We build machine-tending cells and sell them from a catalogue to small machine shops and technical colleges. We need our own floor-mounted six-axis robot arm with a small air gripper, 1,500 a year; the control cabinet already exists.

1. Carry 6 kg, gripper included, with its centre of mass up to 70 mm beyond the tool face and 80 mm off its axis.
2. Reach 1,422 mm from the vertical axis to the wrist centre.
3. Turn at least 180°/s on the three main axes and 360°/s on the wrist axes; swing at least ±150° at the base and ±120° at the wrist bend.
4. Return to a point within ±0.1 mm.
5. Weigh no more than 150 kg, and be lifted by a workshop crane.
6. Stand on our four M12 floor studs on a 260 mm square. The tool face follows ISO 9409-1-40-4-M6.
7. The gripper, on 5 bar air, holds 10 mm round parts of up to 100 g.
8. Measure the bending torque at the wrist up to 25 N m, so that the cell notices a jammed part.
9. All lines connect at the back of the base. Electric cables cross the joints inside the arm. The cabinet gives three-phase 200 V motor power, 24 V and 5 V.
10. Work in oil mist and swarf, two shifts a day for five years.
11. Every axis holds when power fails, and mechanical stops catch the three main axes at full load and speed (ISO 10218-1).
12. Cost us no more than €9,000 to make, without the cabinet.

We have our own machining, grinding, sheet metal, welding, paint and assembly shops. Forges, foundries, plastics moulders, extruders, printing bureaus, gear cutters, electronics assemblers and drive makers supply us regularly.

# The design

**What the reach costs**

I start at the wrist and work back. With the shoulder 150 mm ahead of the vertical axis, a 614 mm lower arm, and a forearm of 640 mm set 155 mm above the elbow, the reach is 150 + 614 + √(155² + 640²) = 1,422 mm.

The worst pose is straight out. I estimate 14 kg for the lower arm, 23 for the elbow, 10 for the forearm and 3 for the wrist. With the load, the moment on the shoulder is 9.81 × (14 × 0.30 + 23 × 0.68 + 10 × 1.14 + 3 × 1.35 + 6 × 1.44) ≈ 430 N m. The same sum about the elbow gives about 137 N m.

The mass limit settles the material of the moving links. Grey iron is 2.7 times as dense as aluminium; in it, the castings of turret and lower arm alone would add well over 20 kg and take the arm past 150 kg. So turret, lower arm, elbow, forearm and wrist are aluminium A356. The base doesn't move, so it stays in cheaper grey iron.

**Main axes**

Planetary gearheads would be cheaper, but one arc minute of lost motion moves the wrist 0.4 mm at full reach. I choose two-stage cycloidal reducers, 121 to 1, each in line with its motor. Their own main bearings carry the links, so the castings need no large bearing seats.

The shoulder has a 1.3 kW motor of 4.15 N m. Holding the stretched arm takes 430 / 121 = 3.6 N m. The motor can do that without end. In motion, gear losses leave the drive 400 N m rated, which falls short at full stretch, and 1,029 N m peak, which leaves about 600 N m for acceleration. The elbow has 245 N m rated against its 137. The base axis carries no weight in its direction of turning, and has 245 N m rated and 735 peak.

At 220, 200 and 220°/s these motors turn at no more than 4,440 rpm, and they are good for 5,000.

The cost aim decides which drives I buy. Base and shoulder share one reducer, base and elbow share one 800 W motor, and all three wrist axes share one flat 100 W motor. Six axes need three kinds of motor. Every motor has a spring-applied brake.

A forked lower arm would load both sides evenly, but it needs a second bearing at each joint and closes off the ends of the axes. I hang the lower arm on one side and lead the cables through the free ends. The price is twist: 42 kg hangs about 125 mm to one side, or 52 N m. The arm is therefore a closed box, about 110 × 58 mm with walls of 9 to 12 mm. At the lower hand hole, after all openings, its section modulus is about 70,000 mm³, so the shoulder's full peak torque gives 15 MPa. Eight M10 hold it to the reducer by friction: 8 × 51 kN × 0.12 × 46 mm ≈ 2,250 N m. A steel ring under the heads spares the casting.

**A wrist without cables in it**

The wrist motors could sit behind the elbow and drive through three nested shafts. That takes weight off the forearm but adds gears and play. Two 0.9 kg motors lying across the forearm, on average 447 mm from the elbow, cost only 8 N m there, so I put them in the forearm. Toothed belts under the side covers drive the bend axis and a cross shaft, and mitre gears turn the latter's motion toward the flange. No cable has to cross the bend axis. Bending drags the flange by a fiftieth, which the controller must correct.

The roll motor sits under the rear cap and drives a hollow strain-wave unit through 31 and 49 teeth. Bend and flange have strain-wave cup sets. With the load at its limits, roll and bend each hold about 13 N m: 59 N × 0.183 m, plus the wrist itself. They are rated at 17 and 18 N m. The flange holds 59 N × 0.08 m = 4.7 N m of its 7. The fastest wrist motor runs at about 5,540 of its 6,000 rpm.

For the jam signal, a 30 N m disc sensor stands between the bend axis's flexspline and the forearm. The belt-side bearing sits in a cap on the sensor's rim, so belt pull stays off the gauges. The drive's 45 N m peak passes the sensor's range, but not its safe 90 N m.

**Cables past the joints**

A hollow base reducer would let the harness rise straight up, but its motor would have to stand beside it behind another gear. I keep the in-line drive and let the harness roll in a loop round it, on acetal liners in the drum. At shoulder and elbow the 14 mm trunk enters along the joint axis, through ducts 68 mm deep with bell-mouthed liners. Along the roll axis a 9.5 mm bundle passes a tube of 16 mm bore. The gripper's two air hoses run outside.

**Stops**

At the base a 22 mm pin of soft steel bends: 21 kN over 16 mm takes about 340 J. The stretched arm brings ½ × 57 kg m² × (3.84 rad/s)² ≈ 420 J, and the rotor adds to it. The pin must be thicker; its size and the blow on the turret have to be worked out. Urethane would need more room than the rim has. The shoulder's forward end and both ends of the elbow have room, so they get urethane buffers. The shoulder's takes 220 J, too little for the stretched arm's 260 J and the rotor's 60 J. It must be stronger, and stand ahead of about 128°, where the elbow would touch the floor first; the working range, now up to 155°, must then end before it. The elbow's shorter buffer takes 101 J of links, load and rotor in 12 mm; the weight can add 137 N m × 0.095 rad ≈ 13 J, so the blow on the reducer must be worked out with it. The shoulder's rear end has a second soft pin of the same size. There the stretched arm brings ½ × 43 kg m² × (3.49 rad/s)² ≈ 260 J, its weight adds 430 N m × 0.15 rad ≈ 65 J while the pin bends, and the rotor, at 7 × 10⁻⁴ kg m² × 121², some 60 J. So this pin must be thicker too, and its size and the load on its socket in the turret have to be worked out. All stand 0.6 to 2.5° beyond the working range.

**Making and building it**

At 1,500 a year, pressure dies would be dear, and they can't form the closed hollows. The large bodies are sand cast round cores, with 1.1° draft and 2.5 mm stock on milled faces. Open shapes such as ducts and covers come from gravity dies. Lids are laser-cut sheet, which needs no tool. Shafts and trunnions are turned and ground. The hub liners, two per arm, are moulded. On the main axes, reducer and motor pilots are honed, so that the input gears run true.

The turret goes into the base with its reducer already on it, and is bolted from below. Then come the base motor, the shoulder drive, the lower arm, and the elbow as a bench-built unit. The wrist is built into the forearm before that joins the elbow. Finished harnesses go in plugs first, then grease and covers. For service there are hand holes in the lower arm, a window in the drum, grease plugs, and a hatch that brings out the encoder battery.

**Check against the brief**

1. Load: held in every pose. At full stretch the shoulder must hold 430 N m, which takes 3.6 of its motor's 4.15 N m. Lifting there takes 430 / 400 × 4.15 ≈ 4.5 N m and lowering, where the losses help, 2.8; the two heat the motor like a steady 3.7. The reducer's 412 N m is a rating for life, and it bears 1,029 for moments, but constant work at full stretch shortens that life. Reducer life and motor heat must be worked out for the cells' heaviest cycle before release. The other axes hold the load within their ratings. The reducer maker must also confirm the tilting moment at the base, about 550 N m at rest and at least 600 more at the shoulder's peak torque.
2. Reach: met, 1,422 mm.
3. Speed and swing: swing met, ±170° and ±135°. The motors' top speeds give 200°/s or more on the main axes and 410°/s or more at the wrist, but lifting at full stretch at 180°/s takes 1.7 kW from the shoulder's 1.3 kW motor; its torque curve must confirm that.
4. Repeatability: to be tested.
5. Mass: met, 130.7 kg with valve and gripper. It may be lifted only folded, by the transport bracket; in other poses it can tip. The bracket's strength, with 1.3 kN hanging 65 mm beside its screws, has to be worked out. It leaves us folded, and the brakes keep it so without power. A yellow plate under the lifting eyes shows this pose and says that the arm stays folded until the studs hold.
6. Studs and tool face: both fit, by four 18 mm holes on a 260 mm square and four M6 on a 40 mm circle. Whether the studs hold the base stop's blow, 21 kN × 0.16 m ≈ 3.4 kN m and more with a thicker pin, isn't worked out yet.
7. Gripper: met by calculation. 0.7 N m at 45 mm gives 16 N per jaw, and friction of 0.15 on both holds 4.7 N against 1 N of weight. The rest allows 37 m/s², which the controller must keep to.
8. Torque signal: met, 30 N m against 25.
9. Cables: met. Power, signal and air enter at the rear plate, and electric cables cross the joints inside.
10. Duty and mist: to be tested. First, gear, bearing and belt life must be calculated for five years of two shifts. The lower arm's inner wall has no slots or portholes, as swarf would reach the cables through them. The four threaded holes for the user's clamps do go through the wall, so set screws close them. A gap of 4 mm stays open between the arm and each duct; the swarf test must show whether it needs a guard. The base loop is the other weak spot: it may flex more tightly than the R26 that its stiffest cables want. It needs a life test before release.
11. Brakes and stops: missed at the base and at both ends of the shoulder, whose pins and buffer are too weak. Brakes are fitted to all six axes; the shoulder's needs 3.6 N m at its motor, which the maker must confirm. Their hold and the stops are to be tested. A bent pin must be renewed.
12. Cost: not costed; it must be priced against the €9,000 before release. The shared drives, the iron base and the sheet lids serve it. Scraping the cast edges by hand works against it.

**Still open**

Not yet in the model that follows:

- both thicker stop pins: release waits for them
- the shoulder's stronger forward buffer, ahead of the floor, and a working range that ends before it: likewise

design.py (build123d, millimetres) builds the pieces and their assembly, and ends with product, the parts list, where each made piece names the folder of its shop programs. Its other words: bodies: what moves as one, the first standing still; joins: how the copies of a body hold; joints: a tree, each at 0 in the pose drawn; couples: gears, screws, belts and cables; order: each copy with the way it comes from, and how far; show: about six seconds of the product at work; stands: false if it is held, hung or bolted down; mounted: what a wall, door or bench holds; part_of: the larger machine; yearly: how many are made in a year; spec: the ratings, loads, sizes and flows of such a product; drives: what moves each axis; tools: tool points with their payload; harnesses: wires and cables with their ends, holds and runs, cut to length; tolerances: datums, sizes and fits that matter, by piece. Part 1 of 6:

FILE: design.py
"""Six-axis handling arm: 6 kg payload, 1,422 mm reach, with an air gripper."""
from collections import defaultdict
from functools import cache
from math import acos, atan2, cos, degrees, dist, pi, radians, sin, tan
from typing import NamedTuple

from build123d import *


# ---------------------------------------------------------------- how sizes are written

class Side(NamedTuple):
    """A plane square to an axis, seen from outside. Places on it are the two other coordinates, in the order x, y, z."""
    axis: int
    sign: int
    level: float

    @property
    def normal(self):
        return Vector(*(self.sign * (k == self.axis) for k in range(3)))

    @property
    def plane(self):
        return (Plane.YZ.offset(self.level), Plane.XZ.offset(-self.level), Plane.XY.offset(self.level))[self.axis]

    def lifted(self, height):
        return self._replace(level=self.level + self.sign * height)

    def point(self, u=0, v=0):
        return Vector(*(u, v)[:self.axis], self.level, *(u, v)[self.axis:])

    def at(self, u=0, v=0):
        return Plane(self.point(u, v), x_dir=(0, 0, 1) if self.axis == 0 else (1, 0, 0), z_dir=self.normal).location


def front(x): return Side(0, 1, x)
def back(x): return Side(0, -1, x)
def far(y): return Side(1, 1, y)
def near(y): return Side(1, -1, y)
def top(z): return Side(2, 1, z)
def under(z): return Side(2, -1, z)


class Cut(NamedTuple):
    """A machined feature. A milled one has its floor on the side; a hole has its mouth there."""
    kind: str
    name: str
    side: Side
    spots: tuple = ((0, 0),)
    d: float = 0
    depth: float = 0
    outline: tuple = ()
    pitch: float = 0


PITCH = {3: 0.5, 4: 0.7, 5: 0.8, 6: 1, 8: 1.25, 10: 1.5, 12: 1.75}  # ISO coarse threads
CLEAR = {3: 3.4, 4: 4.5, 5: 5.5, 6: 6.6, 8: 9, 10: 11}  # ISO 273 clearance holes
CAP_HEAD = {3: (5.5, 2.5), 4: (7, 3), 5: (8.5, 4), 6: (10, 5), 8: (13, 6), 10: (16, 8)}  # ISO 4762 head and key
CENTRE = ((0, 0),)
BORING_HEAD, MILLED_PLAY = 100, 0.05  # a larger pilot is milled round, and is wider by half the scatter of that


def faced(name, side, outline=()): return Cut("pocket" if outline else "face", name, side, outline=outline)
def shouldered(name, side, outline): return Cut("shoulder", name, side, outline=outline)
def sunk(name, side, d, spots=CENTRE): return Cut("recess", name, side, spots, d)
def bored(name, side, d, spots=CENTRE): return Cut("bore", name, side, spots, d + MILLED_PLAY * (d > BORING_HEAD))
def honed(name, side, d, length, spots=CENTRE): return Cut("hone", name, side, spots, d, length)
def line_bored(name, side, d, spots, length): return Cut("line_bore", name, side, spots, d, length)
def back_faced(name, side, outline, depth): return Cut("undercut", name, side, depth=depth, outline=outline)
def spigot(name, side, d): return Cut("spigot", name, side, CENTRE, d)
def drilled(name, side, spots, d, depth): return Cut("drill", name, side, spots, d, depth)
def reamed(name, side, spots, d, depth): return Cut("ream", name, side, spots, d, depth)
def tapped(name, side, spots, m, depth, pitch=0): return Cut("tap", name, side, spots, m, depth, pitch=pitch or PITCH[m])
def lead_in(name, side, d, spots=CENTRE): return Cut("chamfer", name, side, spots, d, LEAD_IN)


def polar(radius, angle, centre=(0, 0)):
    return centre[0] + radius * cos(radians(angle)), centre[1] + radius * sin(radians(angle))


def ring_of(count, circle, start=0, centre=(0, 0)):
    return [polar(circle / 2, start + 360 * k / count, centre) for k in range(count)]


def grid(us, vs):
    return [(u, v) for u in us for v in vs]


def rounded(*corners):
    """An outline through corners (u, v) or (u, v, radius): for each a point, or the three points of its arc."""
    out = []
    for before, here, after in zip(corners[-1:] + corners[:-1], corners, corners[1:] + corners[:1]):
        p = Vector(here[:2])
        a, b = (Vector(before[:2]) - p).normalized(), (Vector(after[:2]) - p).normalized()
        half, r = acos(max(-1, a.dot(b))) / 2, sum(here[2:])
        arc = (p + a * (r / tan(half)), p + (a + b).normalized() * (r / sin(half) - r), p + b * (r / tan(half))) if r else (p,)
        out.append(tuple((q.X, q.Y) for q in arc))
    return tuple(out)


def wrapped(*circles):
    """An outline drawn taut, anticlockwise, round circles (u, v, radius); one with a negative radius presses it in."""
    normals = [atan2(b[1] - a[1], b[0] - a[0]) - acos((a[2] - b[2]) / dist(a[:2], b[:2])) for a, b in zip(circles, circles[1:] + circles[:1])]
    out = []
    for (u, v, r), start, end in zip(circles, normals[-1:] + normals[:-1], normals):
        turn = (end - start) % (2 * pi) - 2 * pi * (r < 0)
        out.append(tuple(polar(r, degrees(start + turn * f), (u, v)) for f in (0, 0.5, 1)))
    return tuple(out)


def box(u0, u1, v0, v1, r=0): return rounded((u0, v0, r), (u1, v0, r), (u1, v1, r), (u0, v1, r))
def slot(a, b, width): return wrapped((*a, width / 2), (*b, width / 2))
def disc(d, centre=(0, 0)): return tuple(tuple(polar(d / 2, a + k, centre) for k in (0, 90, 180)) for a in (10, 190))
def mirrored(*half): return (*half, *((-p[0], *p[1:]) for p in half[::-1] if p[0]))


class Turned(NamedTuple):
    """A turned piece along z: where it starts, then its steps outside and inside as (diameter, z at which the step ends)."""
    start: float
    outside: tuple
    inside: tuple = ()
    edge: float = 0.3
    bevel: tuple = ()  # across and along, in place of the last outer chamfer

    @property
    def end(self):
        return self.outside[-1][1]

    def contour(self, inner=False):
        """The corners (radius, z) from start to end, with every outer edge chamfered."""
        steps, way, points, z = self.inside if inner else self.outside, -1 if inner else 1, [], self.start
        for k, (d, end) in enumerate(steps):
            r, broken = d / 2, d / 2 - way * self.edge
            rises = k == 0 or way * (d - steps[k - 1][0]) > 2 * self.edge
            falls = k == len(steps) - 1 or way * (d - steps[k + 1][0]) > 2 * self.edge
            points += [(broken, z), (r, z + self.edge)] if rises else [(r, z)]
            points += [(r, end - self.edge), (broken, end)] if falls else [(r, end)]
            z = end
        if self.bevel and not inner:
            points[-2:] = [(r, z - self.bevel[1]), (r - self.bevel[0], z)]
        return points


class Cycloidal(NamedTuple):
    """A two-stage cycloidal reducer. Its case seats on z = 0, the motor lies below and the output face above."""
    flange: float
    flange_t: float
    spigot: float
    spigot_l: float
    circle: float
    screw: int
    output: float
    output_z: float
    output_circle: float
    output_screw: int
    module: float
    pin_circle: float
    pin: float
    throw: float

    @property
    def motor_z(self): return -self.spigot_l - 46
    @property
    def pilot_l(self): return self.spigot_l + 1
    @property
    def crank_x(self): return self.module * (SUN_TEETH + PLANET_TEETH) / 2
    @property
    def disc_t(self): return self.flange_t / 2 - 2
    @property
    def case_holes(self): return ring_of(16, self.circle, 11.25)
    @property
    def output_holes(self): return ring_of(8, self.output_circle, 22.5)

    def dowel(self, centre=(0, 0)): return polar(self.output_circle / 2, 0, centre)


class CupSet(NamedTuple):
    """A strain-wave component set. The circular spline stands on z = 0 and the cup rises to its boss."""
    d: float
    width: float
    circle: float
    screws: int
    pitch_d: float
    length: float
    boss: float
    boss_t: float
    bore: float
    boss_circle: float
    boss_screws: int
    boss_screw: int
    hub: float
    hub_z: float

    @property
    def holes(self): return ring_of(self.screws, self.circle, 180 / self.screws)
    @property
    def boss_holes(self): return ring_of(self.boss_screws, self.boss_circle)


class Key(NamedTuple):
    """A parallel key to DIN 6885 A, with the depths of its seat in the shaft and of its way in the hub."""
    width: float
    length: float
    seat: float
    way: float

    def outline(self, z=0): return slot((0, z - (self.length - self.width) / 2), (0, z + (self.length - self.width) / 2), self.width)
    def floor(self, shaft): return front(shaft / 2 - self.seat)


# ---------------------------------------------------------------- sizes: axes and pose

SHOULDER_X, SHOULDER_Z = 150, 450
ARM_LENGTH, ELBOW_OFFSET, FOREARM_LENGTH, FLANGE_X = 614, 155, 640, 95
POSE = {"J1": 0, "J2": -44, "J3": -43.5, "J4": 0, "J5": 65, "J6": 0}
# The controller's limits; J3 is measured against the lower arm. Stops stand 0.6 to 2.5 degrees past both ends of J1, J2 and J3.
RANGE = {"J1": (-170, 170), "J2": (-90, 155), "J3": (-85, 190), "J4": (-180, 180), "J5": (-135, 135), "J6": (-360, 360)}
J2_AT, J3_AT, J4_AT, J5_AT = (SHOULDER_X, SHOULDER_Z), (0, ARM_LENGTH), (0, ELBOW_OFFSET), (FOREARM_LENGTH, 0)

WORLD = Location()
ARM = Pos(SHOULDER_X, 0, SHOULDER_Z) * Rot(0, POSE["J2"], 0)  # z along the lower arm
ELBOW = ARM * Pos(0, 0, ARM_LENGTH) * Rot(0, -POSE["J3"], 0)  # on J3, x along the forearm
FORE = ELBOW * Pos(0, 0, ELBOW_OFFSET)  # on J4
WRIST = FORE * Pos(FOREARM_LENGTH, 0, 0) * Rot(0, POSE["J5"], 0)  # on the wrist centre, x toward the flange

DRAFT, DIE_DRAFT, STOCK, LEAD_IN, PILOT_PLAY = 1.1, 1.5, 2.5, 0.5, 0.03
EDGE_BREAK = 0.3  # taken off the milled edges of the links that a hand or a cable meets, by hand where a cut runs out into the cast skin; they are drawn square
GRIP, SMALL_GRIP = 0.01, 0.006  # interference of a bearing seat, shafts k5 and housings N6; the second on shafts up to 10
SLIP, SHIM = 0.01, 0.2  # play of a hub on its shaft; the middle one of the shims that are chosen on assembly
SPIGOT_PLAY, MOTOR_PILOT_L = 0.02, 24  # the h6 spigots of a main motor and its reducer stand in honed H6 bores, so the sun gear runs within 0.03 of the axis
BOND = 0.03  # play of a seat that takes retaining compound
END_ROOM = 0.5  # between a bonded outer ring and its shoulder, so that the clamped shaft alone places the ring
LID_T, PANEL_T, HATCH_T, PLATE_T = 1.52, 2.28, 3.42, 4.76

# ---------------------------------------------------------------- sizes: bought drives

LARGE = Cycloidal(flange=159, flange_t=22, spigot=135, spigot_l=12, circle=147, screw=6, output=118, output_z=42,
                  output_circle=92, output_screw=10, module=1, pin_circle=112, pin=5, throw=1)
SMALL = Cycloidal(flange=133, flange_t=20, spigot=113, spigot_l=10, circle=123, screw=5, output=100, output_z=38,
                  output_circle=76, output_screw=8, module=0.8, pin_circle=92, pin=4, throw=0.8)
RING_PINS, SUN_TEETH, PLANET_TEETH, DISC_GAP = 40, 16, 48, 0.8
MAIN_RATIO = 1 + RING_PINS * PLANET_TEETH // SUN_TEETH
CARRIER_BORE, CARRIER_RING, CARRIER_DOWEL = 8, (12, 2), (8, 20)  # spent grease leaves through the bore
DOWEL_HEAD, DOWEL_LAND, DOWEL_WAIST, DOWEL_PLAY = 9, 1.6, 6.4, 0.02  # the carrier's dowel has a diamond head: the pilot alone centres, and its two lands only clock
CUP_20 = CupSet(d=70, width=7.5, circle=62, screws=12, pitch_d=50.8, length=28.8, boss=32, boss_t=4, bore=16, boss_circle=24,
                boss_screws=8, boss_screw=5, hub=21, hub_z=12.2)  # at a friction of 0.12 its boss holds 100 N m
CUP_14 = CupSet(d=50, width=6, circle=44, screws=6, pitch_d=35.6, length=24.6, boss=23, boss_t=3, bore=11, boss_circle=17,
                boss_screws=6, boss_screw=4, hub=14.6, hub_z=10)  # and this one 35 N m
J4_RATIO, J5_RATIO, J6_RATIO = 50, 80, 50
# A hollow strain-wave unit of size 25. Forearm, wrist and load tilt its output bearing with 63 N m at rest, and 222 N m at the peak torque of J3
UNIT_FLANGE, UNIT_FLANGE_T, UNIT_BODY, UNIT_DEPTH = 110, 8, 90, 28
UNIT_OUTPUT, UNIT_OUTPUT_Z, UNIT_INPUT, UNIT_INPUT_Z, UNIT_SHAFT, UNIT_BORE = 76, 19, 38, -34, 34, 29
UNIT_PILOT_L = 3.5
UNIT_HOLES, UNIT_OUTPUT_HOLES, UNIT_INPUT_HOLES = ring_of(12, 101), ring_of(8, 62), ring_of(6, 33.5)

MOTOR_SQUARE, MOTOR_FLANGE_T, MOTOR_PILOT, MOTOR_SHAFT, MOTOR_SHAFT_L = 130, 12, 110, 19, 30  # 130 mm servo flange
MOTOR_HOLES = ring_of(4, 145, 45)
MOTOR_RING, MOTOR_GROOVE = (114, 2), 1.5  # the O-ring in the flange, squeezed by a quarter
MOTOR_SEAL, MOTOR_SEAL_Z = (25, 40, 7), -2  # the oil seal in the flange keeps the reducer's grease from the brake
SHORT_MOTOR, LONG_MOTOR, BRAKE_L, ENCODER_L = 160, 178, 50, 40
FIN_ANGLES = range(-27, 28, 9)
POWER_SOCKET, ENCODER_SOCKET = (-65, 25, 64), (-50, -14, 18)  # mouths, z from the motor's rear end
MOTOR_KEY, KEY_Z, SUN_START, SUN_END = Key(6, 18, 3.5, 2.8), 19, 35, 51
SERVO_SQUARE, SERVO_FLANGE_T, SERVO_PILOT, SERVO_SHOULDER, SERVO_SHAFT_L = 60, 6, 50, 3.5, 25  # 60 mm servo flange
SERVO_HOLES = ring_of(4, 70, 45)
SERVO_FRAME, SERVO_BRAKE, SERVO_LENGTH = 42, 66, 88
SERVO_SOCKETS = [(-22, 7, -77), (-22, -7, -77)]
# Each hub of the wrist drives is keyed, and an end screw draws it against a shoulder; its shaft ends short of it by the draw
SHAFT_D, COLLAR_D, HUB_KEY, DRAW = 8, 10, Key(2, 8, 1.2, 1), 0.2
END_WASHER, END_WASHER_T, END_THREAD, SPACER_L = 11, 1.5, 7.5, 1.5
SERVO_KEY_Z = 19
BELT_PITCH, BELT_W, PULLEY_TEETH, PULLEY_W, PULLEY_HUB, PULLEY_RECESS = 3, 9, 30, 12.7, 16, 22  # HTD 3M
MITRE_TEETH, MITRE_FACE, MITRE_TOE, MITRE_END, MITRE_KEY_Z = 20, 4.3, 7.6, 22, 16.5  # module 1
BEARINGS = {"688": (8, 16, 5), "6805": (25, 37, 7), "6810": (50, 65, 7), "6812": (60, 78, 10), "J6": (40, 65, 10)}
BALL_D, BALL_W, BALL_SHOULDER = *BEARINGS["688"][1:], 13.5
CLIP_T, CLIP_LINER, CLIP_REACH = 0.8, 1.5, 6.5  # rubber-lined P-clips
TRUNK_D, ARM_TRUNK_D, WRIST_TRUNK_D, SIGNAL_CABLE_D = 17, 14, 9.5, 3.5
EARTH_POST_L, EARTH_THREAD, EARTH_SCREW_L, RING_T, LOCK_WASHER_T = 10, 8, 8, 0.8, 0.8  # a screw with a captive lock washer holds each ring terminal on its post
PLUG_THREAD, OUTLET_THREAD = dict(m=10, depth=10, pitch=1), dict(m=6, depth=10.5)  # grease ports M10 x 1, and M6 where room is short


def clip_height(d):
    return d / 2 + CLIP_LINER + CLIP_T


def grease_port(side, spot, depth, bore=9):
    return [sunk("seat of a grease plug", side, 16, [spot]), drilled("grease way", side, [spot], bore, depth), tapped("grease port", side, [spot], **PLUG_THREAD)]


def grease_outlet(side, spot):
    return [sunk("seat of an outlet plug", side, 11, [spot]), tapped("grease outlet", side, [spot], **OUTLET_THREAD)]


def carrier_seat(size, floor, centre=(0, 0)):
    return [sunk("seat of the O-ring", floor.lifted(-1.5), 16, [centre]), reamed("dowel hole", floor, [size.dowel(centre)], CARRIER_DOWEL[0], 12)]


def key_seat(z, shaft=SHAFT_D):
    return faced("key seat", HUB_KEY.floor(shaft), HUB_KEY.outline(z))


# ---------------------------------------------------------------- sizes: base

FOOT, FOOT_T, ANCHOR_SEAT, ANCHOR_TOP = 298, 20, 19, 52
ANCHOR_WASHER_T, SPRING_WASHER_T = 3, 2.5
ANCHORS = grid((-130, 130), (-130, 130))
DRUM_R, RIM_R, RIM_Z, DRUM_INSIDE, BASE_FLOOR = 147, 172, 186, 137, 14
DRUM_PROFILE = rounded((0, -6), (DRUM_R, -3), (DRUM_R, 133), (150, 136), (150, 165, 5), (RIM_R, 167, 3), (RIM_R, RIM_Z + STOCK), (0, RIM_Z + 6))
DRUM_FLARE = rounded((140, 4), (DRUM_R + 5.5, 4.5), (DRUM_R + 5.5, FOOT_T - 0.5), (DRUM_R + 0.5, FOOT_T + 1, 6), (DRUM_R - 1, 32), (140, 32.5))
RIM_HOLES = [polar(158, a) for a in range(-135, 136, 15)]  # for the dogs that limit J1
PEDESTAL_Z, PEDESTAL_T = 65, 20
PEDESTAL_TOP = PEDESTAL_Z + 3  # milled, as the J1 case turns 1 above it
DRUM_ROOM = rounded((0, PEDESTAL_TOP + STOCK), (68, PEDESTAL_TOP + STOCK, 3), (70, BASE_FLOOR, 6), (DRUM_INSIDE, BASE_FLOOR, 4), (DRUM_INSIDE, 225), (0, 229))
PEDESTAL_ROOM = rounded((0, -42), (59, -40), (59, PEDESTAL_Z - PEDESTAL_T - STOCK, 3), (0, PEDESTAL_Z - PEDESTAL_T - STOCK))
BOX_BACK, BOX_HALF, BOX_STEP_X, BOX_STEP_Z = -238, 135, -194, 124
BOX_OUTLINE = rounded((BOX_BACK - 5, 1), (-146, 1), (-146, 165, 8), (BOX_STEP_X - 2, 165, 8), (BOX_STEP_X - 2, BOX_STEP_Z + 5), (BOX_BACK - 5, BOX_STEP_Z + 5))
PANEL = box(-128, 128, 9, 120, 5)
PANEL_SCREWS = grid((-120, -40, 40, 120), (16, 113))
SOCKETS = {"power": ((-62, 45), (86, 35)), "signal": ((-62, 90), (64, 22))}  # middle and size of the frame
SOCKET_EAR, SOCKET_FLANGE_T, SOCKET_DEPTH = 8.5, 3, 24
AIR_INLET, EARTH_STUD = (5, 36), (-2, 92)
BOARD_AT, BOARD_SIZE, BOARD_T, BOARD_LIFT = (60, 76), (92, 50), 1.6, 8
BOARD_HOLES = grid((-41, 41), (-20, 20))
BATTERY_AT, BATTERY_SCREW_Y = (68, 35), 33
BATTERY_WINDOW = rounded((26, 25, 3), (110, 25, 3), (110, 50, 3), (94, 50, 2), (94, 62, 3), (26, 62, 3))
BATTERY_HATCH, HATCH_SCREWS = box(15, 121, 21, 66, 4), grid((20.5, 115.5), [40])
BASE_EARTHS = [(-200, -12), (-194, 8)]
SPARE_LID, SPARE_SCREWS = box(-237, -199, -48, 130, 4), grid((-231, -205), (-40, 41, 122))
BLANK_AT, BLANK_SCREWS = (-218, -91), [(-218, -118), (-218, -64)]
LOOP_R, LOOP_LOW_ANGLE, LOOP_HIGH_ANGLE = 110, 228, 205  # the harness rolls round J1
LOOP_SCREW_R = LOOP_R - TRUNK_D / 2 - CLIP_REACH
LINER_T, LINER_R, LINER_ANGLES = 2, (78, 131), (232, 460)  # the loop's lower strand lies on it
# A wall round its rim keeps the loop off the cast drum; over the service window and the tunnel it goes on as a band for the upper strand
DRUM_LINER_ANGLE, DRUM_LINER_BAND, DRUM_LINER_TOP = 210, 140, 184
LINER_SCREWS = [polar(85, a) for a in (250, 350, 450)]
# The J1 stop is a soft steel pin that stands free in a well. The turret's striker bends it: 21 kN over 16 mm take 340 J.
# The stretched arm brings 420 J at full speed, and the rotor adds to it, so the pin must be thicker
STOP_PIN_AT, STOP_PIN_D, STOP_WELL_Z = (-160, 0), 22, 153
STOP_PIN = Turned(118, ((STOP_PIN_D - BOND, 198),), edge=1)
STOP_WELL = box(STOP_PIN_AT[0] - 15, STOP_PIN_AT[0] + 15, -36, 36, 12)
# Both J1 grease ports and the harness loop are reached through a window in the drum
SERVICE_Y, SERVICE_WINDOW, SERVICE_COVER, SERVICE_SCREWS = 146, box(-54, 54, 40, 150, 12), box(-66, 66, 30, 159, 10), grid((-60, 60), (42, 95, 148))
J1_OUTLET = (far(66), (0, 55), 68, 6)
J1_OUTLET_SEAT, J1_OUTLET_WAY, J1_OUTLET_THREAD = grease_port(*J1_OUTLET)
TUNNEL_HALF, TAIL_HALF, BOX_CEILING = 110, 100, 114
TUNNEL = box(-170, -60, 6, 132, 10)
RIM_TAIL = box(-202, -100, 150, RIM_Z + 5, 6)
BOX_ROOM = box(BOX_BACK + 8, -158, -125, 125, 8)
TUNNEL_ROOM = box(-92, 92, BASE_FLOOR + 2, 112, 8)
BOX_MOUTH = box(-117, 117, 23, 106, 6)

BASE_CUTS = [
    faced("rim", top(RIM_Z)),
    sunk("top of the pedestal", top(PEDESTAL_TOP), LARGE.spigot + 9),
    bored("pilot of the J1 carrier", top(PEDESTAL_Z), LARGE.output),
    lead_in("lead-in", top(PEDESTAL_TOP), LARGE.output),
    tapped("dog holes", top(RIM_Z), RIM_HOLES, 8, 24),
    *carrier_seat(LARGE, top(PEDESTAL_Z)),
    drilled("grease way", top(PEDESTAL_Z), CENTRE, CARRIER_BORE, 13),
    faced("well of the stop pin", top(STOP_WELL_Z), STOP_WELL),
    bored("socket of the stop pin", top(STOP_PIN.start), STOP_PIN_D, [STOP_PIN_AT]),
    faced("step of the box", top(BOX_STEP_Z), box(-270, BOX_STEP_X - 3, -160, 160, 10)),
    faced("spare opening", top(110), box(-226, -210, -30, 112, 7)),
    sunk("spare hole", top(110), 24, [BLANK_AT]),
    faced("sole", under(0)),
    sunk("seat of the carrier screws", under(PEDESTAL_Z - PEDESTAL_T), 112),
    drilled("carrier screws", under(PEDESTAL_Z - PEDESTAL_T), LARGE.output_holes, CLEAR[10], PEDESTAL_T + 4),
    drilled("anchor holes", under(0), ANCHORS, 18, 24),
    reamed("front dowel holes", under(0), grid([100], (-132, 132)), 16, 24),
    reamed("rear dowel holes", under(0), grid([-102], (-128, 128)), 12, 24),
    tapped("clip screw", under(0), [polar(LOOP_SCREW_R, LOOP_LOW_ANGLE)], 5, BASE_FLOOR + 2),
    tapped("liner screws", under(0), LINER_SCREWS, 4, BASE_FLOOR + 2),
    tapped("earth posts", under(0), BASE_EARTHS, 4, BASE_FLOOR + 3),
    *(faced("seat of an anchor nut", Side(1, s, s * 114), box(106, 160, ANCHOR_SEAT, ANCHOR_SEAT + 14, 6)) for s in (-1, 1)),
    *(faced("seat of an anchor nut", Side(1, s, s * 114), box(-146, -106, ANCHOR_SEAT, ANCHOR_SEAT + 14, 6)) for s in (-1, 1)),
    faced("seat of the service cover", far(SERVICE_Y), box(-82, 82, 27, 162, 10)),
    tapped("service cover screws", far(SERVICE_Y), SERVICE_SCREWS, 4, 9),
    J1_OUTLET_SEAT,
    J1_OUTLET_THREAD,
    faced("seat of the connector plate", back(BOX_BACK)),
    tapped("plate screws", back(BOX_BACK), PANEL_SCREWS, 4, 9),
]
BASE_JIG_CUTS = [tapped("lid screws", top(BOX_STEP_Z), SPARE_SCREWS + BLANK_SCREWS, 4, 7.6), J1_OUTLET_WAY]

# ---------------------------------------------------------------- sizes: turret

J1_SEAT = PEDESTAL_Z + LARGE.output_z
J1_MOTOR_Z = J1_SEAT - LARGE.motor_z
DECK_R, DECK_LOW, DECK_Z, J1_BOSS_D = 146, RIM_Z + 3, 200, 166
DECK_CAST = DECK_LOW - 4  # the underside as cast, at the parting
DECK_SECTION = rounded((-150, DECK_CAST), (150, DECK_CAST), (150, DECK_Z + 3), (-62, DECK_Z + 3), (-64, DECK_Z - 0.5), (-82.5, DECK_Z - 0.5),
                       (-85, DECK_Z + 4.5), (-150, DECK_Z + 4.5))
CHEEK_Y, CHEEK_X, CHEEK_Z, BAY_Y, BAY_X = 128, -16, 346, 98, 70
COLUMN_ROWS = [(190, 9, 138), (232, 20, 158), (290, 42, 192), (CHEEK_Z + 2, 60, 227)]  # z, x where the nose starts, x of its tip
CHEEK_OUTLINE = rounded((-65, 180), (320, 180), (320, 360), (CHEEK_X - 3, 360), (CHEEK_X - 3, 314, 14), (-65, 314, 4))
PAD_Y, PAD_TOP = 160, 303
PAD_OUTLINE, PAD_WINDOW = box(-64, 91, 208, PAD_TOP + 3, 9), box(-21, 51, 224, 293, 10)
PAD_HOLES = grid((-39, 69), (233, 283))
J2_MOTOR_Y, SHOULDER_FAR, SHOULDER_R, CRADLE_R = -50, 13, 96, 124
J2_SEAT = J2_MOTOR_Y - LARGE.motor_z
SHOULDER_OUTLINE = wrapped((*J2_AT, SHOULDER_R), (82, 310, 10), (172, 300, 10))
ARM_WAY = rounded((20, 420), (20, PAD_TOP - 2, 8), (122, PAD_TOP - 2, 12), (146, 226, 6), (320, 226), (320, 420))  # the lower arm swings here
LUG_OUTLINE, LUG_NEAR, LUG_FAR = box(100, 173, 200, 230, 5), 92, 88
STRIKER, STRIKER_HALF = box(130, 171, DECK_LOW - STOCK, 210, 2), 13  # meets the stop pin, or a dog up to 13 high on the rim
CHEEK_LUG = rounded((14, 290), (64, 290), (62, 343, 4), (47, 353, 4), (36, 344, 4), (14, 344))
# The lower arm's flank meets the J2 buffer squarely; squeezed to half its length, it takes 220 J.
# The stretched arm and the rotor bring some 320 J at full speed, but on the floor the elbow touches down before the arm gets here
BUFFER_D, BUFFER_L, BUFFER_STUD, BUFFER_TILT = 40, 40, 20, 22.5
BUFFER_FRAME, BUFFER_SEAT, J2_BUFFER = Rot(0, -BUFFER_TILT, 0), front(216), (118, 154)
BUFFER_LUG = rounded((72, 200.5), (156, 200.5, 6), (133.5, 255, 8), (72, 255))
BUFFER_LUG_Y, BUFFER_FOOT = J2_BUFFER[0] + 26, box(71, 160, DECK_Z - 7, DECK_Z + 7)
# The rear stop of J2 is a second soft pin, bonded into the neck; a striker on the arm's hub bends it
J2_PIN_AT, J2_PIN_FLOOR = (176, 347), far(-30)
BRACKET_SCREWS = grid([5], (-116, 116))
JUNCTION_SCREWS = [(-94, -100), (-94, 100), (-128, -45)]
DECK_OPENING = box(-130, -90, -28, 62, 16)
J2_MOTOR_HOLES = ring_of(4, 145, 45, J2_AT)
J2_CASE_HOLES = [(SHOULDER_X + u, SHOULDER_Z + v) for u, v in LARGE.case_holes]
TURRET_PORTS = [(far(80), (0, 136)), (front(SHOULDER_X + 90), (-22, SHOULDER_Z)), (back(SHOULDER_X - 90), (-22, SHOULDER_Z + 6))]
SWITCH_SEAT = rounded((120, 530), (186, 530), (177, 552, 20), (177, 571, 3), (129, 571, 3), (129, 552, 20))
SWITCH_HOLES = [(147, 565), (153, 555)]
CABLE_BOSS = box(48, 80, 408, 440, 9)
MOTOR_WELL = box(-80, 80, 146, DECK_Z - 4, 8)
WELL_D = 192  # its corners are milled round: they are the inner wall of the harness loop's track
WELL_ROOM = box(-69, 69, -69, 69, 24)
MOTOR_LAND = box(-66, 66, -66, 66, 36)
NOSE_ROOM_ROWS = [(212, 0, 134), (232, 8, 146), (290, 30, 179), (314, 40, 192)]
ARM_WAY_WALL = rounded((-30, 420), (-30, 290), (112, 290, 8), (136, 205), (320, 205), (320, 420))
NECK_ROOM = rounded((84, 296, 6), (166, 296, 6), (150, 356, 10), (80, 382, 6))
J1_GEAR_ROOM = rounded((0, 70), (62, 72), (62, 142, 6), (52, 150), (52, 175), (0, 175))
J2_GEAR_ROOM = rounded((0, -85), (52, -85), (52, -36), (62, -28, 6), (62, 45), (0, 45))

TURRET_CUTS = [
    faced("seat of the J1 case", under(J1_SEAT)),
    honed("pilot of the J1 case", under(J1_SEAT + LARGE.pilot_l), LARGE.spigot, LARGE.pilot_l),
    lead_in("lead-in for the O-ring", under(J1_SEAT), LARGE.spigot),
    honed("pilot of the J1 motor", under(J1_MOTOR_Z + 4), MOTOR_PILOT, MOTOR_PILOT_L),
    back_faced("seat of the J1 motor", under(J1_MOTOR_Z), box(-68, 68, -68, 68, 38), 6),
    tapped("J1 case screws", under(J1_SEAT), LARGE.case_holes, 6, 15),
    spigot("underside of the deck", under(DECK_LOW), WELL_D + 4 * STOCK),
    spigot("corners of the motor well", under(DECK_LOW), WELL_D),
    sunk("seat of the clip", under(DECK_LOW), 32, [polar(LOOP_SCREW_R + 6, LOOP_HIGH_ANGLE)]),
    faced("seat of the transport bracket", top(CHEEK_Z), box(-45, 22, -150, 150, 10)),
    tapped("bracket screws", top(CHEEK_Z), BRACKET_SCREWS, 10, 24),
    faced("seat of the junction box", top(DECK_Z), box(-170, -82.5, -150, 150, 10)),
    faced("cable opening", top(DECK_CAST - 2), DECK_OPENING),
    tapped("junction box screws", top(DECK_Z), JUNCTION_SCREWS, 6, 15),
    tapped("clip screw", top(DECK_Z), [polar(LOOP_SCREW_R, LOOP_HIGH_ANGLE)], 5, 14),
    faced("far pad", far(PAD_Y)),
    tapped("far pad holes", far(PAD_Y), PAD_HOLES, 8, 18),
    sunk("seat of the J2 case", far(J2_SEAT), LARGE.flange + 3, [J2_AT]),
    honed("pilot of the J2 case", far(J2_SEAT - LARGE.pilot_l), LARGE.spigot, LARGE.pilot_l, [J2_AT]),
    lead_in("lead-in for the O-ring", far(J2_SEAT), LARGE.spigot, [J2_AT]),
    honed("pilot of the J2 motor", far(J2_MOTOR_Y - 4), MOTOR_PILOT, MOTOR_PILOT_L, [J2_AT]),
    tapped("J2 case screws", far(J2_SEAT), J2_CASE_HOLES, 6, 15),
    tapped("holes for a limit switch", far(SHOULDER_FAR - 1), SWITCH_HOLES, 4, 16),
    bored("socket of the stop pin", J2_PIN_FLOOR, STOP_PIN_D, [J2_PIN_AT]),
    faced("near pad", near(-PAD_Y)),
    tapped("near pad holes", near(-PAD_Y), PAD_HOLES, 8, 18),
    sunk("seat of the J2 motor", near(J2_MOTOR_Y), 176, [J2_AT]),
    tapped("J2 motor screws", near(J2_MOTOR_Y), J2_MOTOR_HOLES, 8, 16),
    tapped("holes for a motor guard", near(J2_MOTOR_Y), grid((SHOULDER_X - 26, SHOULDER_X + 26), [SHOULDER_Z + 78]), 5, 10),
    *(cut for side, spot in TURRET_PORTS for cut in grease_port(side, spot, 34)),
]
BUFFER_CUTS = [sunk("seat of the J2 buffer", BUFFER_SEAT, BUFFER_D + 2, [J2_BUFFER]), tapped("its stud", BUFFER_SEAT, [J2_BUFFER], 10, BUFFER_STUD + 2.5)]
TURRET_JIG_CUTS = [tapped("J1 motor screws", top(J1_MOTOR_Z), MOTOR_HOLES, 8, 16)]  # deep under the shoulder

JUNCTION_TOP, JUNCTION_FLOOR, JUNCTION_FRONT, JUNCTION_WING = 262, 7, -66, 176


def junction_outline(inset):
    half = [(JUNCTION_FRONT - inset, JUNCTION_WING - inset, 4), (-145 + inset, JUNCTION_WING - inset, 4), (-145 + inset, 102 - inset, 4), (-196 + inset, 102 - inset, 26 - inset)]
    return rounded(*half, (-228 + inset, 0, 210 - inset), *((x, -y, r) for x, y, r in half[::-1]))


JUNCTION_LID_SCREWS = [*grid((-138, -73), (-168, -120, 120, 168)), (-187, -91), (-187, 91), (-211, 0)]
BRANCH_CLIP = (-110, -74)
HOOD_X, HOOD_Y, HOOD_TOP, HOOD_BEND, HOOD_RELIEF = (-130, -80), (-JUNCTION_WING + 1, -72), 309, 1.6, 4
BRACKET_T, BRACKET_BEND, BRACKET_HALF, BRACKET_X = 6.35, 10, 146, (-63, 19)
BRACKET_UPRIGHT = mirrored((BRACKET_HALF, CHEEK_Z), (BRACKET_HALF, 384, 8), (76, 384, 10), (56, 460, 14))  # low where the arm passes
# The arm is lifted only in its transport pose, held by the brakes: J1 0, J2 -70, J3 -85, J4 0, J5 0. Its centre of gravity then hangs
# 85 plumb under the eyes. Two 550 slings rise from them to a 400 spreader, one on each side of the forearm
BRACKET_EYES, BRACKET_EYE = grid((-28, 28), [428]), 30
# The plate under the eyes shows the transport pose in black, and says: lift only folded, keep folded until the studs hold
LIFTING_PLATE, LIFTING_PLATE_SCREWS = box(-50, 50, 367, 405, 4), grid((-44, 44), [386])
JUNCTION_OPENING = rounded((-40, -88, 10), (-40, 88, 10), (-132, 88, 12), (-132, -16, 12), (-86, -16, 10), (-86, -88, 10))
LID_NOTCH = rounded((-40, -94), (-40, 94), (-75, 94, 4), (-83, 60, 10), (-83, -60, 10), (-75, -94, 4))
LID_SPARE_HOLES = grid((-137, -95), [70])

# The ducts are deep enough for the trunk to cross J2 and J3 along their axes, in two wide bends; its clip stands on a post
DUCT_Y, DUCT_TOP, DUCT_FLOOR, DUCT_WALL, DUCT_CLIP_Y = PAD_Y, 228, 7, 5, 200
# A bell-mouthed liner in each duct reaches through the arm's opening, and covers both rims and the gap between them
HUB_LINER_D, HUB_LINER_L, HUB_LINER_T, HUB_LINER_FLANGE, HUB_LINER_NOSE = 76, 25, 3, 84, 1.4
HUB_LINER_ROOT = 2  # the fillet under its flange, which lies in a recess of the duct
HUB_LINER_SCREWS = [polar(48, a) for a in (-35, 35)]


def shoulder_duct_outline(inset):
    return wrapped((-44, 228, 12 - inset), (95, 256, 40 - inset), (*J2_AT, 66 - inset), (64, 348, -20 - inset), (-44, 316, 12 - inset))


SHOULDER_DUCT_SCREWS = [(-51, 258), (20, 221), (130, 248), (173, 349), polar(61, 30, J2_AT), polar(61, 140, J2_AT), (40, 323), (-42, 323)]
SHOULDER_CLIP, SHOULDER_CLIP_ANGLE, SHOULDER_DUCT_ANGLE = (88, 306), 52, 250

# ---------------------------------------------------------------- sizes: lower arm

ARM_HALF, ARM_IN, ARM_OUT, ARM_WALL, ARM_PANEL, ARM_FLOOR = 55, 92, 156, 10, 98, 109
ARM_HUB_R, ARM_HEAD_R, ARM_SKIRT_Y = 93, 68, 17
J2_OUTPUT_Y, ARM_WEB = J2_SEAT + LARGE.output_z, 20
J3_MOTOR_Y = -30
J3_SEAT = J3_MOTOR_Y - SMALL.motor_z
J3_OUTPUT_Y = J3_SEAT + SMALL.output_z
ARM_FLANK = [(ARM_HALF + 100, 118, -100), (ARM_HALF - 40, 478, 40), (ARM_HALF + 35, 514, -40)]
ARM_OUTLINE = wrapped((0, 0, ARM_HUB_R), *ARM_FLANK, (*J3_AT, ARM_HEAD_R), *((-x, z, r) for x, z, r in ARM_FLANK[::-1]))
ARM_RIBS, ARM_RIM_BOSSES = (225, 342), grid((-46, 46), (232, 333))
ARM_TAPS = grid((-32, 32), (178, 394))  # they go through the wall, and set screws keep them shut
ARM_PADS, ARM_PAD_Y, ARM_PAD_CROWN = [box(-21, 21, 195, 226, 5), box(-21, 21, 341, 373, 5)], 88, 34
ARM_MARK_Y, ARM_BOSS_Y, J3_BUFFER = 80, 56, (53, 541)
ARM_BOSS_ROWS = [(ARM_PANEL + 2, 37, 58, 182), (86, 28, 61, 163), (ARM_BOSS_Y, 22, 64, 146)]  # y, half width, from z, to z
ARM_OPENINGS = (116, 96)  # the harness leaves the hubs here
# The arm is a closed box, for its stiffness in torsion; the harness is reached through two hand holes
HAND_HOLES, HAND_HOLE, ARM_COVER_Y = (274, 430), box(-27, 27, -35, 35, 20), 153
ARM_COVER, ARM_COVER_SCREWS = box(-40, 40, -42, 42, 8), grid((-33, 33), (-35, 35))
ARM_CLIP, ARM_EARTH = 252, (-20, 290)
J3_PIN, J3_PIN_PROUD, J3_SLEEVE_D = (16, 60), 16, 27  # the last stop of J3 is a urethane sleeve on a hardened pin, which is bonded into its ear
ARM_CEILING, ARM_ROOM_HALF = ARM_OUT - 12, ARM_HALF - ARM_WALL
ARM_ROOM_FLANK = [(ARM_ROOM_HALF + 100, 108, -100), (ARM_ROOM_HALF - 30, 470, 30), (ARM_ROOM_HALF + 34, 514, -40)]
ARM_ROOM = wrapped((0, 0, 78), *ARM_ROOM_FLANK, (*J3_AT, 56), *((-x, z, r) for x, z, r in ARM_ROOM_FLANK[::-1]))
ARM_RECESS = box(-47, 47, 100, 492, 12)
ARM_MARK = box(-24, 24, 470, 570, 10)
ARM_EAR = slot(J3_BUFFER, (30, 560), 28)
ARM_PORTS = [(far(y + ARM_WEB - 0.5), centre, ARM_WEB) for y, centre in ((J2_OUTPUT_Y, (0, 0)), (J3_OUTPUT_Y, J3_AT))]  # grease outlets
ARM_DOG = rounded((30, 60, 6), (60, 66, 6), (57, 100, 8), (30, 120, 6))
ARM_STRIKER, ARM_STRIKER_Y = rounded((-78, -15), (-119, -15, 5), (-119, 0, 8), (-78, 40)), 38  # meets the J2 stop pin
J3_OUTPUT_HOLES = [(u, ARM_LENGTH + v) for u, v in SMALL.output_holes]

ARM_CUTS = [
    faced("outer face", far(ARM_OUT)),
    *(faced("seat of a cover", far(ARM_COVER_Y), box(-80, 80, z - 44, z + 44, 10)) for z in HAND_HOLES),
    sunk("seat of the J2 screws", far(J2_OUTPUT_Y + ARM_WEB), 114),
    sunk("seat of the J3 screws", far(J3_OUTPUT_Y + ARM_WEB), 94, [J3_AT]),
    tapped("cover screws", far(ARM_COVER_Y), [(x, z + v) for z in HAND_HOLES for x, v in ARM_COVER_SCREWS], 4, 11),
    *(cut for port in ARM_PORTS for cut in grease_port(*port)),
    sunk("room for the J2 case", near(J2_OUTPUT_Y - 3), LARGE.flange + 5),
    bored("pilot of the J2 carrier", near(J2_OUTPUT_Y), LARGE.output),
    lead_in("lead-in", near(J2_OUTPUT_Y - 3), LARGE.output),
    sunk("face of the head", near(J3_OUTPUT_Y - 3), 124, [J3_AT]),
    bored("pilot of the J3 carrier", near(J3_OUTPUT_Y), SMALL.output, [J3_AT]),
    lead_in("lead-in", near(J3_OUTPUT_Y - 3), SMALL.output, [J3_AT]),
    drilled("J2 carrier screws", near(J2_OUTPUT_Y), LARGE.output_holes, CLEAR[10], ARM_WEB + 1),
    drilled("J3 carrier screws", near(J3_OUTPUT_Y), J3_OUTPUT_HOLES, CLEAR[8], ARM_WEB + 1),
    *carrier_seat(LARGE, near(J2_OUTPUT_Y)),
    *carrier_seat(SMALL, near(J3_OUTPUT_Y), J3_AT),
    tapped("holes in the rim", near(ARM_IN), ARM_RIM_BOSSES, 5, 8),
    tapped("holes at the J2 mark", near(ARM_BOSS_Y), [(0, 136), (13, 124), (-13, 124)], 4, 8),
    tapped("holes at the J3 mark", near(ARM_MARK_Y), [(0, 480), (14, 494), (-14, 494)], 4, 8),
    bored("socket of the J3 buffer pin", near(ARM_MARK_Y + J3_PIN[1] - J3_PIN_PROUD), J3_PIN[0] + BOND, [J3_BUFFER]),
    lead_in("lead-in", near(ARM_MARK_Y), J3_PIN[0], [J3_BUFFER]),
]
ARM_JIG_CUTS = [
    tapped("holes for the user's clamps", near(ARM_PANEL), ARM_TAPS, 8, 15),
    tapped("clip screw", near(ARM_PANEL), [(-ARM_TRUNK_D / 2 - CLIP_REACH, ARM_CLIP)], 5, ARM_FLOOR - ARM_PANEL + 2),
    tapped("hole beside the skirt", near(ARM_BOSS_Y), [(0, 98)], 4, 8),
    tapped("earth post", far(ARM_FLOOR), [ARM_EARTH], 4, 7.5),
]

# ---------------------------------------------------------------- sizes: elbow

HUB_OUTLINE = rounded((-69, -65, 18), (64, -65, 18), (87, 14, 30), (92, 75, 5), (-32, 75, 5), (-38, 71, 5), (-69, 71, 7))
SHROUD_D, SHROUD_Y = 146, 50
GUSSET_OUTLINE, GUSSET_Y = rounded((85, 26, 5), (107, 29, 6), (160, 87, 6), (160, 153, 5), (85, 153, 5)), 66
SIDE_COVER_Y, SIDE_COVER = -69, rounded((89, 29, 4), (106, 31, 4), (158, 88, 4), (158, 120, 4), (89, 120, 4))
SIDE_COVER_SCREWS, SIDE_WINDOW = [(95, 110), (151, 110), (99, 39)], rounded((101, 48, 4), (143, 92, 6), (143, 104, 4), (101, 104, 4))

CAP_X, BULKHEAD_X, BARREL_X, BARREL_R, RING_X = 45, 72, 204, 67, 221
BARREL_PROFILE = rounded((0, 60), (58, 60), (62, 90), (66, 170), (BARREL_R, 190), (BARREL_R, BARREL_X + 6), (0, BARREL_X + 6))
CAP_HALF, CAP_END, CAP_CREASE, KEEL_END, CAP_WALL, CAP_DOME = 72, -88, -48, -65, 4, 400


def cap_section(inset):
    return rounded(*mirrored((0, 89 + inset, 300), (CAP_HALF - inset, 94 + inset, 18 - inset), (CAP_HALF - inset, 203 - inset, 18 - inset), (0, 212 - inset, 250)))


def keel_section(inset):
    return rounded(*mirrored((0, 76 + inset, 300), (39 - inset, 77.5 + inset, 12 - inset), (46 - inset, 125, 8)))


CAP_SCREWS, CAP_SCREW_X, CAP_BOSS = grid((-60, 60), [149]), -53, (16, 148)
LEG_AT, LEG_D, LEG_BORE = (120, 124), 69, 36  # the harness comes in through this leg
ELBOW_DUCT_ANGLE = degrees(atan2(LEG_AT[1], LEG_AT[0]))
LEG_SCREWS = ring_of(4, 49, ELBOW_DUCT_ANGLE + 45, LEG_AT)
# A urethane buffer under the leg meets the lower arm's flank. It takes the 101 J of links, load and rotor at full speed in 12 mm, with 17 kN;
# the rotor's share of that loads the reducer with 1,050 N m, of the 1,225 that it bears in a shock
ELBOW_BUFFER_SEAT, ELBOW_BUFFER, ELBOW_BUFFER_L, ELBOW_BUFFER_STUD = under(74.5), (126, 124), 30, 15
ELBOW_BUFFER_LUG = box(ELBOW_BUFFER[0] - 25, ELBOW_BUFFER[0] + 25, ELBOW_BUFFER_SEAT.level - 4.5, LEG_AT[1], 10)
J3_STOP = slot((58, 75), LEG_AT, 24)  # a rib from the leg; it meets the sleeved pin only once the buffer has done its stroke
# At the open end of J3 the arm's other flank squarely meets a longer buffer over the leg; a flat on the leg leaves room for its stroke
OPEN_BUFFER_TILT, OPEN_BUFFER_SEAT, OPEN_BUFFER, OPEN_BUFFER_L = 10.5, back(105), (ELBOW_BUFFER[1], 192), 50
OPEN_BUFFER_FRAME = Rot(0, OPEN_BUFFER_TILT, 0)
OPEN_BUFFER_LUG = box(OPEN_BUFFER_SEAT.level - 5, OPEN_BUFFER_SEAT.level + 29, 145, OPEN_BUFFER[1] + 25, 8)
LEG_FLAT, LEG_FLAT_ANGLE = 28, 165
LEG_RELIEF = slot(*ring_of(2, 40, LEG_FLAT_ANGLE + 90, polar(LEG_FLAT + 12, LEG_FLAT_ANGLE, LEG_AT)), 24)
VALVE_Z, TOP_BOSS_Z = 228, 225
VALVE_Y, VALVE_SCREWS = (-24, 3), [(154, -18), (171, -3)]
AIR_OUTLET, VALVE_LEAD_HOLE, VENT_SCREW = (131, 17), (104, 24), (78, 0)
UNIT_SEAT, UNIT_ROOM = 184, UNIT_FLANGE + 2
J4_JOURNAL, J4_HUB = BEARINGS["6805"][0], 37
J4_MODULE, J4_PINION_TEETH, J4_WHEEL_TEETH, BACKLASH = 1, 31, 49, 0.08
J4_MOTOR_AT = (0, ELBOW_OFFSET - J4_MODULE * (J4_PINION_TEETH + J4_WHEEL_TEETH) / 2)
J4_PLATE_T, J4_BEARING_X, J4_KEY_X, J4_SET_SCREW_X, FLAT = 7.94, 63, 54, 58.5, 0.5
J4_PLATE_FACE, J4_DOWELS, J4_DOWEL = back(CAP_X - J4_PLATE_T), [(-27, 174), (28, 129)], (4, 12)
J4_DOWEL_PLAY, J4_DOWEL_POSITION = 0.02, 0.02  # the dowels are tight in the housing, and the plate slips over them; all four holes keep to this zone
J4_PLATE = rounded(*mirrored((28, 85, 5), (33, 98.5, 2), (43, 99, 4), (43, 110, 3), (33, 114, 3), (33, 191, 8)))
J4_PLATE_SCREWS = [*grid((-37, 37), [104]), *grid((-26, 26), [184])]
# A bracket on the motor plate holds the forearm's harness on the J4 axis, clear of the turning tube
STAY_FACE, STAY_T, STAY_BEND, STAY_TOE = near(clip_height(WRIST_TRUNK_D)), 3.42, 3.5, -21.5
STAY_SCREWS, STAY_CLIP = grid((-6, -16), [176]), (-34, ELBOW_OFFSET)
STAY_LEG = ((J4_PLATE_FACE.level, 183), (-42, 183, 8), (-42, 148, 4), (-24, 148, 4), (16, 169, 10), (J4_PLATE_FACE.level, 169))
CABLE_WAY, CABLE_WAY_D, J3_LEAD_HOLE, J3_LEAD_X, J3_LEAD_D = (48, 129), 28, (-45, 62), 85, 25
ELBOW_PORTS = [(back(-66), (-4, 0), 16), (under(-69), (0, -4), 18), (top(TOP_BOSS_Z - 4), (J4_SET_SCREW_X, 0), 42), (far(68), (60, 109.5), 53, 6)]
RING_SCREWS = ring_of(12, 122, 15)
# The guide tube turns with the forearm. It is bonded into the J4 flange, and its rear end runs in a bush and a seal in the motor plate
GUIDE_TUBE, GUIDE_PLAY, GUIDE_BORE, GUIDE_X, GUARD_L = 18, 0.05, 16, (23, 228), 7
GUIDE_CONE, GUIDE_CONE_L = 15, 2.4  # the lead-in at each end starts below the seal's lip
GUIDE_BUSH, GUIDE_SEAL = (GUIDE_TUBE, 20, 4), (GUIDE_TUBE, 24, 3)
ELBOW_EARTHS = grid((46, -46), [182])
# The motor plate and the cap bear on one milled face, which runs down the keel; only the keel's foot stays as cast, and stands back from it
KEEL_FOOT, KEEL_RELIEF, KEEL_STOCK = 79, 1.5, 3.5
KEEL_SIDE = rounded((CAP_X + KEEL_RELIEF, 60), (88, 60), (88, 230), (CAP_X - KEEL_STOCK, 230), (CAP_X - KEEL_STOCK, KEEL_FOOT), (CAP_X + KEEL_RELIEF, KEEL_FOOT))
KEEL_WEB = box(CAP_X + KEEL_RELIEF, 87.5, 60, 96)
USER_PAD = box(142, 179, 144, 161, 3)
HARNESS_BULGE = box(78, 156, 98, 150, 8)
VALVE_PAD = box(121, 175, 205, VALVE_Z + STOCK, 2)
TOP_BOSS = box(48, 69, 195, TOP_BOSS_Z + 0.5, 3)
BARREL_ROOM = rounded((0, BULKHEAD_X), (50, BULKHEAD_X, 5), (54, 158, 6), (42, 158), (42, BARREL_X + 35), (0, BARREL_X + 36))
GUSSET_ROOM = rounded((96, 36, 4), (152, 92, 6), (152, 140, 6), (96, 140, 6))
BULGE_ROOM = box(BULKHEAD_X + 1, 146, 106, 142, 6)
J3_GEAR_ROOM = rounded((0, -60), (52, -60), (52, J3_SEAT + STOCK), (65, J3_SEAT + STOCK), (65, 75), (0, 75))

ELBOW_CUTS = [
    faced("end of the leg", far(DUCT_Y)),
    faced("flat on the leg", far(ARM_IN - 4), LEG_RELIEF),
    tapped("duct screws", far(DUCT_Y), LEG_SCREWS, 5, 12),
    sunk("seat of the J3 case", far(J3_SEAT), SMALL.flange + 2),
    honed("pilot of the J3 case", far(J3_SEAT - SMALL.pilot_l), SMALL.spigot, SMALL.pilot_l),
    lead_in("lead-in for the O-ring", far(J3_SEAT), SMALL.spigot),
    honed("pilot of the J3 motor", far(J3_MOTOR_Y - 4), MOTOR_PILOT, 4 - SMALL.motor_z - SMALL.pilot_l),
    tapped("J3 case screws", far(J3_SEAT), SMALL.case_holes, 5, 12),
    faced("seat of the side cover", near(SIDE_COVER_Y), box(88, 200, 10, 170, 7)),
    tapped("side cover screws", near(SIDE_COVER_Y), SIDE_COVER_SCREWS, 4, 9),
    tapped("holes for the user's bracket", near(SIDE_COVER_Y), grid((153, 171), [153]), 5, 8),
    faced("seat of the J3 motor", near(J3_MOTOR_Y), box(-90, 80, -90, 73, 10)),
    tapped("J3 motor screws", near(J3_MOTOR_Y), MOTOR_HOLES, 8, 16),
    shouldered("seat of the cap", back(CAP_X), box(-110, 110, KEEL_FOOT - KEEL_RELIEF, 230)),
    sunk("room for the wheel", back(J4_BEARING_X), 55, [J4_AT]),
    sunk("room for the pinion", back(J4_BEARING_X + 1), 38, [J4_MOTOR_AT]),
    sunk("room for its end screw", back(J4_BEARING_X + 4), 18, [J4_MOTOR_AT]),
    sunk("way for the shaft", back(BULKHEAD_X + 2), BEARINGS["6805"][1] - 0.5, [J4_AT]),
    lead_in("lead-in", back(J4_BEARING_X), BEARINGS["6805"][1], [J4_AT]),
    sunk("way for the harness", back(BULKHEAD_X + 6), CABLE_WAY_D, [CABLE_WAY]),
    tapped("motor plate screws", back(CAP_X), J4_PLATE_SCREWS, 5, 11),
    reamed("dowels of the motor plate", back(CAP_X), J4_DOWELS, J4_DOWEL[0], 8),
    tapped("earth posts", back(CAP_X), ELBOW_EARTHS, 4, 7.5),
    tapped("cap screws", back(CAP_X), CAP_SCREWS, 6, 15),
    drilled("way for the J3 leads", back(J3_LEAD_X), [J3_LEAD_HOLE], J3_LEAD_D, 15),
    faced("front of the barrel", front(BARREL_X)),
    bored("seat of the J4 unit", front(UNIT_SEAT), UNIT_ROOM, [J4_AT]),
    lead_in("lead-in", front(BARREL_X), UNIT_ROOM, [J4_AT]),
    bored("pilot of the J4 unit", front(148), UNIT_BODY, [J4_AT]),
    lead_in("lead-in", front(UNIT_SEAT), UNIT_BODY, [J4_AT]),
    line_bored("bearing seat", front(J4_BEARING_X - 1), BEARINGS["6805"][1] + BOND, [J4_AT], BULKHEAD_X - J4_BEARING_X + 2),
    tapped("J4 unit screws", front(UNIT_SEAT), [(y, ELBOW_OFFSET + z) for y, z in UNIT_HOLES], 4, 10),
    tapped("seal ring screws", front(BARREL_X), [(y, ELBOW_OFFSET + z) for y, z in RING_SCREWS], 4, 10),
    faced("valve pad", top(VALVE_Z)),
    tapped("valve screws", top(VALVE_Z), VALVE_SCREWS, 3, 8),
    tapped("air outlet", top(VALVE_Z), [AIR_OUTLET], 10, 30, pitch=1),
    sunk("seat of the grommet", top(208), 14, [VALVE_LEAD_HOLE]),
    drilled("way for the valve lead", top(208), [VALVE_LEAD_HOLE], 9, 14),
    sunk("seat of the vent screw", top(214), 11, [VENT_SCREW]),
    tapped("vent", top(214), [VENT_SCREW], 5, 12),
    *(cut for port in ELBOW_PORTS for cut in grease_port(*port)),
    sunk("seat of the J3 buffer", ELBOW_BUFFER_SEAT, BUFFER_D + 14, [ELBOW_BUFFER]),
    tapped("its stud", ELBOW_BUFFER_SEAT, [ELBOW_BUFFER], 10, ELBOW_BUFFER_STUD + 2.5),
]
OPEN_BUFFER_CUTS = [sunk("seat of the J3 open buffer", OPEN_BUFFER_SEAT, BUFFER_D + 10, [OPEN_BUFFER]), tapped("its stud", OPEN_BUFFER_SEAT, [OPEN_BUFFER], 10, ELBOW_BUFFER_STUD + 2.5)]


def elbow_duct_outline(inset):
    return wrapped((0, 0, 55 - inset), (*LEG_AT, 38 - inset))


ELBOW_DUCT_SCREWS = [*(polar(51, ELBOW_DUCT_ANGLE + a) for a in (80, 180, 280)), *(polar(50, ELBOW_DUCT_ANGLE + a, LEG_AT) for a in (132, 228)), polar(34, ELBOW_DUCT_ANGLE, LEG_AT)]
ELBOW_CLIP = polar(126, ELBOW_DUCT_ANGLE)

J4_OUTPUT_X, J4_INPUT_X, NECK_X = UNIT_SEAT + UNIT_OUTPUT_Z, UNIT_SEAT + UNIT_INPUT_Z, 217
J4_SEAL = (90, 110, 10)
SEAL_RING = Turned(BARREL_X - 3, ((UNIT_ROOM - 0.1, BARREL_X), (2 * BARREL_R, RING_X)), ((93, BARREL_X + 1.5), (J4_SEAL[1], RING_X)), 0.8, (10, 3))
RING_SCREW_X = 214
J4_FLANGE = Turned(J4_OUTPUT_X - 3, ((J4_SEAL[0], NECK_X), (50 - PILOT_PLAY, NECK_X + 3)),
                   ((UNIT_OUTPUT, J4_OUTPUT_X), (UNIT_SHAFT + 4, J4_OUTPUT_X + 2), (GUIDE_TUBE, NECK_X + 3)))
J4_SHAFT = Turned(CAP_X + 1.5, ((J4_JOURNAL - SLIP, J4_BEARING_X), (J4_JOURNAL + GRIP, J4_BEARING_X + 7), (J4_JOURNAL + 2, J4_INPUT_X - 4), (UNIT_INPUT + 4, J4_INPUT_X + 3)),
                  ((GUIDE_TUBE + 1, J4_INPUT_X), (UNIT_INPUT, J4_INPUT_X + 3)))
J4_TEETH_X, J4_PINION_END = (CAP_X + 2, CAP_X + 10), J4_PLATE_FACE.level + SERVO_SHAFT_L + DRAW
J4_WHEEL = Turned(J4_TEETH_X[0], ((J4_MODULE * (J4_WHEEL_TEETH + 2), J4_TEETH_X[1]), (J4_HUB, J4_BEARING_X - 1), (J4_JOURNAL + 3.5, J4_BEARING_X)), ((J4_JOURNAL, J4_BEARING_X),))
J4_PINION = Turned(J4_PLATE_FACE.level + SERVO_SHOULDER, ((16, J4_TEETH_X[0]), (J4_MODULE * (J4_PINION_TEETH + 2), J4_TEETH_X[1]), (16, J4_PINION_END)), ((SHAFT_D, J4_PINION_END),))

# ---------------------------------------------------------------- sizes: forearm

NECK_D, NECK_BORE, NECK_SCREW_X, FLUTE_R = 88, 44, 225, 31
NECK_SCREWS = [polar(38, a + s) for a in range(45, 360, 90) for s in (-13, 13)]
FORE_R, FORE_HALF, FORE_REAR, FORK_X, FORK_HALF = 47.5, 50, 368, 545, 42
FORE_WINDOW = rounded((335, -31.5, 28), (532, -31.5, 6), (532, 31.5, 6), (335, 31.5, 28))
COVER_SCREWS = [(FORE_REAR - 42.5, 0), (FOREARM_LENGTH + 42.5, 0), *grid((448, 561), (-42, 42))]
COVER_Y, COVER_WALL, COVER_BEVEL, COVER_SCREW_Y = 84, 4, (14, 18), 67.5
BELT_TEETH = {"J5": 190, "J6": 128}
SERVO_X = {axis: FOREARM_LENGTH - (teeth - PULLEY_TEETH) * BELT_PITCH / 2 for axis, teeth in BELT_TEETH.items()}
